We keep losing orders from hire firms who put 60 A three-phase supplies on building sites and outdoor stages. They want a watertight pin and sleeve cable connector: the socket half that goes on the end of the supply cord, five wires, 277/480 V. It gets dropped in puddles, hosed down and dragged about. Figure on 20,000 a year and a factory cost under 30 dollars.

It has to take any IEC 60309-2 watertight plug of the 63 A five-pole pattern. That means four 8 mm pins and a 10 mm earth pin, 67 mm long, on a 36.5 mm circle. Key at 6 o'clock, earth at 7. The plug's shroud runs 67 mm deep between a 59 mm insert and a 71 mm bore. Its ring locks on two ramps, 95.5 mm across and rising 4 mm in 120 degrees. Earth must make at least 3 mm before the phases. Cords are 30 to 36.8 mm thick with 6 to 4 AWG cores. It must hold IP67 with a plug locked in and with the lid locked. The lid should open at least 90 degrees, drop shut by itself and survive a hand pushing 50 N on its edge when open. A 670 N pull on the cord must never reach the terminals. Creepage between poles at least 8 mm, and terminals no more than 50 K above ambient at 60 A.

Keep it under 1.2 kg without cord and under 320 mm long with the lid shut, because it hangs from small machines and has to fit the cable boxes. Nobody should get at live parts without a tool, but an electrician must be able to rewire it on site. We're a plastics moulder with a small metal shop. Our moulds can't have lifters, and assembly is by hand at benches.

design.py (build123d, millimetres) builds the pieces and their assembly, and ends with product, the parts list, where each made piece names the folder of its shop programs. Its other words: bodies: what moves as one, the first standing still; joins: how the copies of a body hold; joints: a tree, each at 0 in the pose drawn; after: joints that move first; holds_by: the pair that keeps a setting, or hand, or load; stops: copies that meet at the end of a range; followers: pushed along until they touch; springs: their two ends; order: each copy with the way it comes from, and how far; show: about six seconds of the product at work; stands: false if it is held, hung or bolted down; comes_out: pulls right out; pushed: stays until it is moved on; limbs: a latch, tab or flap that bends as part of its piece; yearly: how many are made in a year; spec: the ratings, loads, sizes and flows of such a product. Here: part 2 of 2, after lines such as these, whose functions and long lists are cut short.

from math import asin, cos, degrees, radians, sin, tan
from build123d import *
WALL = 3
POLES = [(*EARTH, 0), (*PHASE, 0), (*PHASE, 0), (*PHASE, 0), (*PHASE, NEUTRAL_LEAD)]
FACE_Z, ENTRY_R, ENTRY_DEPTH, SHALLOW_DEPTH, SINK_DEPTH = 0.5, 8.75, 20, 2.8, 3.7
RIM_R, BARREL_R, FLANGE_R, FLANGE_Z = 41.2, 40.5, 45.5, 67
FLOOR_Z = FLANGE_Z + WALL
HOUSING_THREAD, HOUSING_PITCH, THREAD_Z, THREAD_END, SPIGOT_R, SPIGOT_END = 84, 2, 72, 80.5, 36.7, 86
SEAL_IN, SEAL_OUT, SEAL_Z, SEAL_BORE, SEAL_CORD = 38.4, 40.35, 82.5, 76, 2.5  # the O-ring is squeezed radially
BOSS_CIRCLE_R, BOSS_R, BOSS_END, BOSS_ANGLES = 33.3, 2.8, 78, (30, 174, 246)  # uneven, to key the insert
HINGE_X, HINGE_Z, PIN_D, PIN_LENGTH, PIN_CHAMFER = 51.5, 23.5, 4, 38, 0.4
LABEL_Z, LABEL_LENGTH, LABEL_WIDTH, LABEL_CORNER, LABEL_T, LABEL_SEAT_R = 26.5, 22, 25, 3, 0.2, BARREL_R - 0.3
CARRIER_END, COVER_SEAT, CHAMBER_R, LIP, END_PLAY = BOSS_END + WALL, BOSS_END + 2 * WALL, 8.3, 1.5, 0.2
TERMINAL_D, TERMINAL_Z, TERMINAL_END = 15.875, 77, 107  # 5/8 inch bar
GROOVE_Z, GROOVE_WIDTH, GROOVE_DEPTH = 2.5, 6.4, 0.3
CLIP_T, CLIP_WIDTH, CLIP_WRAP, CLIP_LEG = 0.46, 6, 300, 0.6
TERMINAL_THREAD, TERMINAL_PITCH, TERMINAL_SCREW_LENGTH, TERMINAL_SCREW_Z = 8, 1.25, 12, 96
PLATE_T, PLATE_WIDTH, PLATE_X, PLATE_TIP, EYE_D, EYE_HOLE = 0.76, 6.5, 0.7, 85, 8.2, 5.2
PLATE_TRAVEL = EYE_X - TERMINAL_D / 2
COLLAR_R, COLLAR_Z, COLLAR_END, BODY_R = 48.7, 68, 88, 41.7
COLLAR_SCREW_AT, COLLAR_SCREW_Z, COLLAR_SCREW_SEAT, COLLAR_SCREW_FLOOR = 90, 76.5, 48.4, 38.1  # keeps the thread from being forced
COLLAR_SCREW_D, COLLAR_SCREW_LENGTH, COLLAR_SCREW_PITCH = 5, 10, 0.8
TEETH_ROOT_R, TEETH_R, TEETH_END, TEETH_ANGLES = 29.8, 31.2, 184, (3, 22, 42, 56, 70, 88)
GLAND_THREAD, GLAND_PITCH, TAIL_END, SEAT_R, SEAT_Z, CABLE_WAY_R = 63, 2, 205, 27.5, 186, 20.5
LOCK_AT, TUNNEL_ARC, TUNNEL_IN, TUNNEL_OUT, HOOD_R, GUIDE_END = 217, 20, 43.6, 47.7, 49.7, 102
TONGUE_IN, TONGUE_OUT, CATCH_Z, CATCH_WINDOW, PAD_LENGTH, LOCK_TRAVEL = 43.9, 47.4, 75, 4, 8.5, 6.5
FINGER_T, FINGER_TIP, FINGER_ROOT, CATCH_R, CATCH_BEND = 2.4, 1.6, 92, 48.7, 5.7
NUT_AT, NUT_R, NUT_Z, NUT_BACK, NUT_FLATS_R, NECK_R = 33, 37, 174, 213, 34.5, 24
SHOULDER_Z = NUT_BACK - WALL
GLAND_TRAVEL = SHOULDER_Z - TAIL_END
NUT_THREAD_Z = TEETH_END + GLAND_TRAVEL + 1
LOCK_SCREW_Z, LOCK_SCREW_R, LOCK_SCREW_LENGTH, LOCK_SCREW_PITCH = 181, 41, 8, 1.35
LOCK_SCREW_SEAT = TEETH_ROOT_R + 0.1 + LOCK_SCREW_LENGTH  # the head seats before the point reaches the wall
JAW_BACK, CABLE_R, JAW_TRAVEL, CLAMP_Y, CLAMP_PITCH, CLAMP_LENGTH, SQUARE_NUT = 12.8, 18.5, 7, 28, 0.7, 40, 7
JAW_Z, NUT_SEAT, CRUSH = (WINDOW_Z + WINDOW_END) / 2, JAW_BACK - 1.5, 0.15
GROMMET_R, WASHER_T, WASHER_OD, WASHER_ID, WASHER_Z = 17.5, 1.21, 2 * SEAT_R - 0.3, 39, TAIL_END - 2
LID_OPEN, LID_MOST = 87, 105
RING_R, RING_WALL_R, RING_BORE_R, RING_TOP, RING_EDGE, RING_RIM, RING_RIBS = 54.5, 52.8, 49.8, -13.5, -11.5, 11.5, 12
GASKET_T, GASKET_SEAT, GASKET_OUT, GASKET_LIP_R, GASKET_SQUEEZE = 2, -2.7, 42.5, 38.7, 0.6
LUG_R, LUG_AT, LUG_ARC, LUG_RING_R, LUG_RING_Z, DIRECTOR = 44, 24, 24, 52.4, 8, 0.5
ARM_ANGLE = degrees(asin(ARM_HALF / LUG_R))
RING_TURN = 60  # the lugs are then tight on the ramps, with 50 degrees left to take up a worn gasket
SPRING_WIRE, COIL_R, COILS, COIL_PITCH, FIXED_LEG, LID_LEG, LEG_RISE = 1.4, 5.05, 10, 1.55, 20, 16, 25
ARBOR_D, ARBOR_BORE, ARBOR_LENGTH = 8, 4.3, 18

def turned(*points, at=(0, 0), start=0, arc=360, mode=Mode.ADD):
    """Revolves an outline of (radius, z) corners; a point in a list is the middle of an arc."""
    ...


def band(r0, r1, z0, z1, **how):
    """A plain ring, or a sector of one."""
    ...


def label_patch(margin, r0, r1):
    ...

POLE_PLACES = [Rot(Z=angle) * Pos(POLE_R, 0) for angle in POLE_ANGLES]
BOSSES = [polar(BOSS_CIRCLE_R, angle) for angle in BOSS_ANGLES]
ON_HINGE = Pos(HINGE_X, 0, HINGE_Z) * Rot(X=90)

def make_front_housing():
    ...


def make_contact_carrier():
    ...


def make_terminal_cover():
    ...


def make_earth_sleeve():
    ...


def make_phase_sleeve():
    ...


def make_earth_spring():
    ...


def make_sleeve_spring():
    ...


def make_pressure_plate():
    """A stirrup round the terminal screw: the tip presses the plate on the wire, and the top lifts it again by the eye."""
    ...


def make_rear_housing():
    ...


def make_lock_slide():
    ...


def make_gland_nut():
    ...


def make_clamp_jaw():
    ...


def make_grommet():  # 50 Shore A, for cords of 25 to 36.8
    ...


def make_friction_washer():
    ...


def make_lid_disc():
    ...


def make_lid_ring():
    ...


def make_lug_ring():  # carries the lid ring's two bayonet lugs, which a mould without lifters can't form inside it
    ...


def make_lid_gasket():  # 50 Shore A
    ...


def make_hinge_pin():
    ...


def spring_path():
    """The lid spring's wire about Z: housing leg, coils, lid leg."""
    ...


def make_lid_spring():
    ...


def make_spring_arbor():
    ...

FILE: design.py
def make_rating_label():
    return label_patch(0, LABEL_SEAT_R, LABEL_SEAT_R + LABEL_T)


def make_pan_screw(d, length, head_d, head_h, point=0.5):
    with BuildPart() as screw:
        turned((0, -length), (max(d / 2 - point, 0.3), -length), (d / 2, point - length), (d / 2, 0), (head_d / 2, 0), (head_d / 2, 0.45 * head_h),
               [0.44 * head_d, 0.8 * head_h], (0.3 * head_d, head_h), (0, head_h))
        with Locations((0, 0, head_h)), PolarLocations(0, 2, angular_range=180):
            Box(0.55 * head_d, 0.22 * d, 1.2 * head_h, mode=Mode.SUBTRACT)
    return screw.part


def make_terminal_screw():
    with BuildPart() as screw:
        band(0, TERMINAL_THREAD / 2, -TERMINAL_SCREW_LENGTH, 0)
        chamfer(screw.edges().sort_by(Axis.Z)[0], 0.6)
        with BuildSketch():
            RegularPolygon(2, 6, major_radius=False)
        extrude(amount=-4.5, mode=Mode.SUBTRACT)
    return screw.part


def make_square_nut():
    with BuildPart() as nut:
        with BuildSketch():
            Rectangle(SQUARE_NUT, SQUARE_NUT)
            Circle(2, mode=Mode.SUBTRACT)
        extrude(amount=3.2)
    return nut.part


def make_housing_seal():
    with BuildPart() as seal:
        Torus((SEAL_BORE + SEAL_CORD) / 2, SEAL_CORD / 2)
    return seal.part


BODY = Plane((0, 0, COLLAR_R), x_dir=(0, 0, 1), z_dir=(0, 1, 0)).location
LID = BODY * ON_HINGE * Rot(Z=LID_OPEN) * ON_HINGE.inverse()
GLAND, LOCK = BODY * Rot(Z=NUT_AT), BODY * Rot(Z=LOCK_AT)
SPRING = BODY * ON_HINGE * Rot(Z=180 + LEG_RISE)
CONTACTS = [BODY * place * Pos(Z=-lead) for place, (_, _, lead) in zip(POLE_PLACES, POLES)]
CLIPS = [place * Pos(Z=tip + GROOVE_Z + GROOVE_WIDTH / 2) * Rot(Z=180 - CLIP_WRAP / 2) for place, (_, tip, _) in zip(CONTACTS, POLES)]
TERMINALS = [place * Pos(PLATE_X + PLATE_T + TERMINAL_SCREW_LENGTH, 0, TERMINAL_SCREW_Z) for place in CONTACTS]
JAWS = [GLAND * Pos(Z=JAW_Z) * Rot(Z=angle) for angle in (0, 180)]
OUTWARD = Rot(Y=90)
ON_COLLAR = BODY * Rot(Z=COLLAR_SCREW_AT) * Pos(COLLAR_SCREW_SEAT, 0, COLLAR_SCREW_Z) * OUTWARD

if __name__ == "__main__":
    phase_sleeve, clip, plate, jaw = make_phase_sleeve(), make_sleeve_spring(), make_pressure_plate(), make_clamp_jaw()
    terminal_screw, square_nut = make_terminal_screw(), make_square_nut()
    insert_screw, clamp_screw = make_pan_screw(2.9, 13, 5.5, 2.4, 2.3), make_pan_screw(4, CLAMP_LENGTH, 8, 3.1)
    assembly = Compound(children=[
        BODY * make_front_housing(),  # Front housing-1
        BODY * make_contact_carrier(),  # Contact carrier-1
        BODY * make_terminal_cover(),  # Terminal cover-1
        CONTACTS[0] * make_earth_sleeve(),  # Earth sleeve-1
        *[place * phase_sleeve for place in CONTACTS[1:4]],  # Phase sleeve
        CONTACTS[4] * phase_sleeve,  # Neutral sleeve-1
        CLIPS[0] * make_earth_spring(),  # Earth spring-1
        *[place * clip for place in CLIPS[1:]],  # Sleeve spring
        *[place * plate for place in CONTACTS],  # Pressure plate
        *[place * OUTWARD * terminal_screw for place in TERMINALS],  # Terminal screw
        *[BODY * Pos(*boss, COVER_SEAT) * insert_screw for boss in BOSSES],  # Assembly screw
        BODY * Pos(Z=SEAL_Z + SEAL_CORD / 2) * make_housing_seal(),  # Housing seal-1
        BODY * make_rear_housing(),  # Rear housing-1
        LOCK * make_lock_slide(),  # Lock slide-1
        ON_COLLAR * make_pan_screw(COLLAR_SCREW_D, COLLAR_SCREW_LENGTH, 9.5, 3.7),  # Collar screw-1
        BODY * make_grommet(),  # Grommet-1
        BODY * Pos(Z=WASHER_Z) * make_friction_washer(),  # Friction washer-1
        GLAND * make_gland_nut(),  # Gland nut-1
        GLAND * Pos(LOCK_SCREW_R, 0, LOCK_SCREW_Z) * OUTWARD * make_pan_screw(3, LOCK_SCREW_LENGTH, 5.7, 2.5, 2.4),  # Locking screw-1
        *[place * jaw for place in JAWS],  # Clamp jaw
        *[place * Pos(NUT_SEAT, -CLAMP_Y) * OUTWARD * clamp_screw for place in JAWS],  # Clamp screw
        *[place * Pos(NUT_SEAT, CLAMP_Y) * OUTWARD * square_nut for place in JAWS],  # Clamp nut
        LID * make_lid_disc(),  # Lid disc-1
        LID * make_lid_ring(),  # Lid ring-1
        LID * make_lug_ring(),  # Lug ring-1
        LID * Pos(Z=GASKET_SEAT) * make_lid_gasket(),  # Lid gasket-1
        BODY * ON_HINGE * make_hinge_pin(),  # Hinge pin-1
        SPRING * make_lid_spring(),  # Lid spring-1
        BODY * ON_HINGE * Pos(Z=-ARBOR_LENGTH / 2) * make_spring_arbor(),  # Spring arbor-1
        BODY * make_rating_label(),  # Rating label-1
    ])


def point(place, *local):
    return list((place * Pos(*local)).position)


def way(place, *local):
    return list((place * Pos(*local)).position - place.position)


def copies(name, count):
    return [f"{name}-{k + 1}" for k in range(count)]


def made(name, material, finish, **more):
    return {name: {"folder": name.lower().replace(" ", "_"), "material": material, "finish": finish, **more}}


def thread(male, d, pitch, z0, z1):
    return {"male": male, "d": d, "pitch": pitch, "from": [0, 0, z0], "to": [0, 0, z1]}


RED, GREY = "#d8201a plastic", "#d6d8d8 plastic"
FRONT, BACK = [0, -1, 0], [0, 1, 0]
JAW_WAYS, LID_WAY = [way(GLAND, side, 0, 0) for side in (1, -1)], way(LID, 0, 0, 1)
SLEEVES = ["Earth sleeve-1", *copies("Phase sleeve", 3), "Neutral sleeve-1"]
SLEEVE_SPRINGS = ["Earth spring-1", *copies("Sleeve spring", 4)]
GLAND_TURN, JAW_TURN = 360 * GLAND_TRAVEL / GLAND_PITCH, 360 * JAW_TRAVEL / CLAMP_PITCH
LOCK_SCREW_TURN = 360 * (LOCK_SCREW_R - LOCK_SCREW_SEAT) / LOCK_SCREW_PITCH
COLLAR_SCREW_TURN = 360 * COLLAR_SCREW_LENGTH / COLLAR_SCREW_PITCH

product = {
    "name": "Watertight pin and sleeve connector, 60 A, five wires",
    "yearly": 20000,
    "pieces": {
        **made("Front housing", "PA6 V0", RED, threads=[thread(True, HOUSING_THREAD, HOUSING_PITCH, FLOOR_Z, THREAD_END)]),
        **made("Rear housing", "PA6 V0", GREY, threads=[thread(False, HOUSING_THREAD, HOUSING_PITCH, THREAD_Z, THREAD_END + 0.4),
                                                        thread(True, GLAND_THREAD, GLAND_PITCH, TEETH_END, TAIL_END)]),
        **made("Gland nut", "PA6", GREY, threads=[thread(False, GLAND_THREAD, GLAND_PITCH, NUT_THREAD_Z, SHOULDER_Z)]),
        **made("Contact carrier", "PA6 V0", "black plastic"),
        **made("Terminal cover", "PA6 V0", "black plastic"),
        **made("Earth sleeve", "brass C360", "nickel"),
        **made("Phase sleeve", "brass C360", "nickel"),
        **made("Neutral sleeve", "brass C360", "nickel", folder="phase_sleeve"),
        **made("Earth spring", "spring steel", "nickel", flexible=True),
        **made("Sleeve spring", "spring steel", "nickel", flexible=True),
        **made("Pressure plate", "steel DC01", "zinc steel"),
        **made("Lock slide", "PA6", GREY),
        **made("Grommet", "rubber CR", "black rubber"),
        **made("Friction washer", "steel DC01", "zinc steel"),
        **made("Clamp jaw", "PA6-GF30", GREY),
        **made("Lid disc", "PA6 V0", RED),
        **made("Lid ring", "PC", GREY),
        **made("Lug ring", "PC", GREY, set=True),
        **made("Lid gasket", "rubber CR", "black rubber"),
        **made("Hinge pin", "brass C360", "nickel"),
        **made("Lid spring", "stainless spring steel 301", "stainless steel"),
        **made("Rating label", "PET", "white plastic"),
        "Terminal screw": {"bought": "ISO4026 M8x12", "finish": "zinc steel"},
        "Assembly screw": {"bought": "TAPPING 2.9x13", "finish": "stainless steel"},
        "Locking screw": {"bought": "TAPPING 3x8", "finish": "stainless steel"},
        "Collar screw": {"bought": "ISO7045 M5x10", "finish": "stainless steel"},
        "Clamp screw": {"bought": "ISO7045 M4x40", "finish": "stainless steel"},
        "Clamp nut": {"bought": "square nut DIN 557 M4, stainless", "material": "stainless steel 304", "finish": "stainless steel", "grams": 0.9,
                      "threads": [thread(False, 4, CLAMP_PITCH, 0, 3.2)]},
        "Housing seal": {"bought": "ORING 76x2.5", "material": "rubber EPDM"},
        "Spring arbor": {"bought": "round spacer M4 x 18, bore 4.3, outside 8, nylon", "material": "PA6", "finish": "black plastic", "grams": 0.6},
    },
    "bodies": {
        "housing": ["Front housing-1"],
        "lid": ["Lid disc-1", "Lid gasket-1"],
        "ring": ["Lid ring-1", "Lug ring-1"],
        "shell": ["Rear housing-1", "Grommet-1"],
        "slide": ["Lock slide-1"],
        "collar screw": ["Collar screw-1"],
        "gland": ["Gland nut-1", "Friction washer-1"],  # the washer is pushed along by the nut without turning
        "locking screw": ["Locking screw-1"],
        **{f"jaw {k}": [f"Clamp jaw-{k}", f"Clamp nut-{k}"] for k in (1, 2)},
        **{f"screw {k}": [f"Clamp screw-{k}"] for k in (1, 2)},
        **{f"plate {k}": [f"Pressure plate-{k}"] for k, _ in enumerate(CONTACTS, 1)},
        **{f"terminal {k}": [f"Terminal screw-{k}"] for k, _ in enumerate(TERMINALS, 1)},
    },
    "joins": [
        ["Hinge pin-1", "Front housing-1", "press"],  # knurled in one ear
        ["Housing seal-1", "Front housing-1", "press"],  # stretched on the spigot
        *[[f"Clamp nut-{k}", f"Clamp jaw-{k}", "press"] for k in (1, 2)],
        ["Lid gasket-1", "Lid disc-1", "glue"],
        ["Rating label-1", "Front housing-1", "glue"],
        ["Lug ring-1", "Lid ring-1", "weld"],  # ultrasonic, all round, from the lug ring's energy director
        ["Lid ring-1", "Lid disc-1", "snap"],
        ["Lock slide-1", "Rear housing-1", "snap"],  # the pad snaps over the barb, the catch into its window
        *[[spring, contact, "snap"] for spring, contact in zip(SLEEVE_SPRINGS, SLEEVES)],
    ],
    "joints": [
        {"name": "lid", "type": "hinge", "on": "housing", "moves": "lid", "at": point(BODY, HINGE_X, 0, HINGE_Z), "axis": [-1, 0, 0],
         "range": [-LID_OPEN, LID_MOST - LID_OPEN], "holds_by": "posed"},
        {"name": "ring", "type": "hinge", "on": "lid", "moves": "ring", "at": point(LID, 0, 0, RING_TOP + WALL), "axis": LID_WAY,
         "range": [ARM_ANGLE - LUG_AT, RING_TURN], "after": {"lid": -LID_OPEN}},
        # The rear housing is free after five turns and is then drawn straight back
        {"name": "shell", "type": "screw", "on": "housing", "moves": "shell", "at": point(BODY, 0, 0, BOSS_END), "axis": BACK, "pitch": HOUSING_PITCH,
         "range": [0, 15 * 360], "after": {"catch": CATCH_BEND, "lock": LOCK_TRAVEL, "collar screw": COLLAR_SCREW_TURN}, "comes_out": True},
        {"name": "lock", "type": "slide", "on": "shell", "moves": "slide", "at": point(LOCK, FLANGE_R, 0, COLLAR_END), "axis": BACK,
         "range": [0, LOCK_TRAVEL], "after": {"catch": CATCH_BEND}, "holds_by": ["Lock slide-1", "Rear housing-1"]},
        {"name": "collar screw", "type": "screw", "on": "shell", "moves": "collar screw", "at": point(ON_COLLAR, 0, 0, 0), "axis": way(ON_COLLAR, 0, 0, 1),
         "pitch": COLLAR_SCREW_PITCH, "range": [0, COLLAR_SCREW_TURN], "comes_out": True},
        {"name": "gland", "type": "screw", "on": "shell", "moves": "gland", "at": point(BODY, 0, 0, TAIL_END), "axis": FRONT,
         "pitch": GLAND_PITCH, "range": [-360 * (TAIL_END + 1 - NUT_THREAD_Z) / GLAND_PITCH, GLAND_TURN], "comes_out": True},
        {"name": "locking screw", "type": "screw", "on": "gland", "moves": "locking screw", "at": point(GLAND, NUT_FLATS_R, 0, LOCK_SCREW_Z), "axis": JAW_WAYS[1],
         "pitch": LOCK_SCREW_PITCH, "range": [-5 * 360, LOCK_SCREW_TURN], "comes_out": True},
        *[{"name": f"screw {k}", "type": "screw", "on": f"jaw {3 - k}", "moves": f"screw {k}", "at": point(place, -JAW_BACK, -CLAMP_Y, 0), "axis": way(place, 1, 0, 0),
           "pitch": CLAMP_PITCH, "range": [0, 360 * (CLAMP_LENGTH + 0.5 - 2 * NUT_SEAT) / CLAMP_PITCH], "comes_out": True} for k, place in enumerate(JAWS, 1)],
        # The cord pushes the jaws apart as far as the screws let it
        *[{"name": f"jaw {k}", "type": "slide", "on": "gland", "moves": f"jaw {k}", "at": point(GLAND, 0, 0, JAW_Z), "axis": axis,
           "range": [0, JAW_TRAVEL], "after": {"screw 1": JAW_TURN, "screw 2": JAW_TURN}, "holds_by": "load"} for k, axis in enumerate(JAW_WAYS, 1)],
        # Each plate is captive on its screw, and goes in and out with it
        *[{"name": f"plate {k}", "type": "slide", "on": "housing", "moves": f"plate {k}", "at": point(place, 0, 0, TERMINAL_END), "axis": way(place, -1, 0, 0),
           "range": [0, PLATE_TRAVEL]} for k, place in enumerate(CONTACTS, 1)],
        *[{"name": f"terminal {k}", "type": "screw", "on": "housing", "moves": f"terminal {k}", "at": point(place, 0, 0, 0), "axis": way(place, -1, 0, 0),
           "pitch": TERMINAL_PITCH, "range": [0, 360 * PLATE_TRAVEL / TERMINAL_PITCH]} for k, place in enumerate(TERMINALS, 1)],
    ],
    "stops": [
        {"joint": "lid", "at": -LID_OPEN, "between": ["Lid gasket-1", "Front housing-1"]},
        {"joint": "lid", "at": LID_MOST - LID_OPEN, "between": ["Lid disc-1", "Front housing-1"]},
        {"joint": "ring", "at": ARM_ANGLE - LUG_AT, "between": ["Lug ring-1", "Lid disc-1"]},
        {"joint": "ring", "at": RING_TURN, "between": ["Lug ring-1", "Front housing-1"]},
        {"joint": "shell", "at": 0, "between": ["Rear housing-1", "Front housing-1"]},
        {"joint": "collar screw", "at": 0, "between": ["Collar screw-1", "Rear housing-1"]},
        *[{"joint": "lock", "at": end, "between": ["Lock slide-1", "Rear housing-1"]} for end in (0, LOCK_TRAVEL)],
        {"joint": "gland", "at": GLAND_TURN, "between": ["Gland nut-1", "Rear housing-1"]},
        {"joint": "locking screw", "at": LOCK_SCREW_TURN, "between": ["Locking screw-1", "Gland nut-1"]},
        *[{"joint": f"jaw {k}", "at": 0, "between": [f"Clamp jaw-{k}", "Gland nut-1"]} for k in (1, 2)],
        *[{"joint": f"jaw {k}", "at": JAW_TRAVEL, "between": [f"Clamp jaw-{k}", f"Clamp screw-{k}"]} for k in (1, 2)],
    ],
    "limbs": [{"name": "catch", "of": "Lock slide-1", "box": [[TUNNEL_IN, 1.5, CATCH_Z - 3], [HOOD_R, 9, FINGER_ROOT]],
               "at": point(LOCK, TONGUE_OUT - 1, 5, FINGER_ROOT), "axis": way(LOCK, 0, 1, 0), "range": [0, CATCH_BEND]}],
    "followers": [{"joint": f"plate {k}", "between": [f"Pressure plate-{k}", f"Terminal screw-{k}"], "pushed": True} for k, _ in enumerate(CONTACTS, 1)],
    "springs": [{"copy": "Lid spring-1", "from": ["housing", point(SPRING, spring_path()[0] @ 0)], "to": ["lid", point(SPRING, spring_path()[2] @ 1)]}],
    "order": [
        {"put": ["Front housing-1"]},
        *[{"group": f"contact {k}", "steps": [
            {"put": [contact]},
            {"put": [spring], "from": FRONT, "travel": 15},
            {"put": [f"Terminal screw-{k}"], "from": way(place, 1, 0, 0), "travel": 15},
            {"put": [f"Pressure plate-{k}"], "from": BACK, "travel": 30}]}
          for k, (contact, spring, place) in enumerate(zip(SLEEVES, SLEEVE_SPRINGS, CONTACTS), 1)],
        {"group": "insert", "steps": [
            {"put": ["Contact carrier-1"]},
            *[{"put": [f"@contact {k + 1}"], "from": BACK, "travel": 100} for k in range(len(POLES))],
            {"put": ["Terminal cover-1"], "from": BACK, "travel": 40}]},
        {"put": ["@insert"], "from": BACK, "travel": 90},
        {"put": copies("Assembly screw", 3), "from": BACK, "travel": 50},
        {"group": "ring", "steps": [{"put": ["Lid ring-1"]}, {"put": ["Lug ring-1"], "from": LID_WAY, "travel": 15}]},
        {"group": "spring", "steps": [{"put": ["Lid spring-1"]}, {"put": ["Spring arbor-1"], "from": [-1, 0, 0], "travel": 25}]},
        {"group": "lid", "steps": [
            {"put": ["Lid disc-1"]},
            {"put": ["@ring"], "from": way(LID, 0, 0, -1), "travel": 40},
            {"put": ["Lid gasket-1"], "from": LID_WAY, "travel": 40},
            {"put": ["@spring"], "from": LID_WAY, "travel": 40}]},
        {"put": ["@lid"], "from": [0, 0, 1], "travel": 30},
        {"put": ["Hinge pin-1"], "from": [-1, 0, 0], "travel": 80},
        {"put": ["Housing seal-1"], "from": BACK, "travel": 35},
        {"put": ["Rear housing-1"], "from": BACK, "travel": 60},
        {"put": ["Lock slide-1"], "from": BACK, "travel": 45},
        {"put": ["Collar screw-1"], "from": way(ON_COLLAR, 0, 0, 1), "travel": 30},
        {"put": ["Grommet-1"], "from": BACK, "travel": 25},
        {"put": ["Friction washer-1"], "from": BACK, "travel": 10},
        {"group": "clamp", "steps": [
            {"put": ["Gland nut-1"]},
            *[{"put": [f"{name}-{k}"], "from": axis, "travel": 70} for name in ("Clamp jaw", "Clamp nut", "Clamp screw") for k, axis in enumerate(JAW_WAYS, 1)]]},
        {"put": ["@clamp"], "from": BACK, "travel": 45},
        {"put": ["Locking screw-1"], "from": JAW_WAYS[0], "travel": 15},
        {"put": ["Rating label-1"], "from": [-1, 0, 0], "travel": 15},
    ],
    "show": [
        {"move": {"lid": -LID_OPEN}, "seconds": 1.2},
        {"move": {"ring": RING_TURN}, "seconds": 1},
        {"move": {"gland": 720}, "seconds": 1.5},
        {"move": {"ring": 0}, "seconds": 1},
        {"move": {"lid": 0}, "seconds": 1.3},
    ],
    "stands": False,
    "spec": {"mates": [["Contact carrier-1", "CEE 63 5 socket", point(BODY, 0, 0, FACE_Z), FRONT]],
             # A hand on the open lid, the plug's push on one sleeve, and the cord's pull
             "loads": [{"joint": "lid", "newtons": 50}, {"on": "Earth sleeve-1", "newtons": 55, "way": BACK},
                       *[{"on": jaw, "newtons": 335, "way": BACK} for jaw in copies("Clamp jaw", 2)]],
             # The fault rating holds behind the supply's fuse
             "volts": 480, "amps": 60, "hz": 60, "ka": 10, "watts_lost": 4, "ip": 67, "grams": 1000},
}
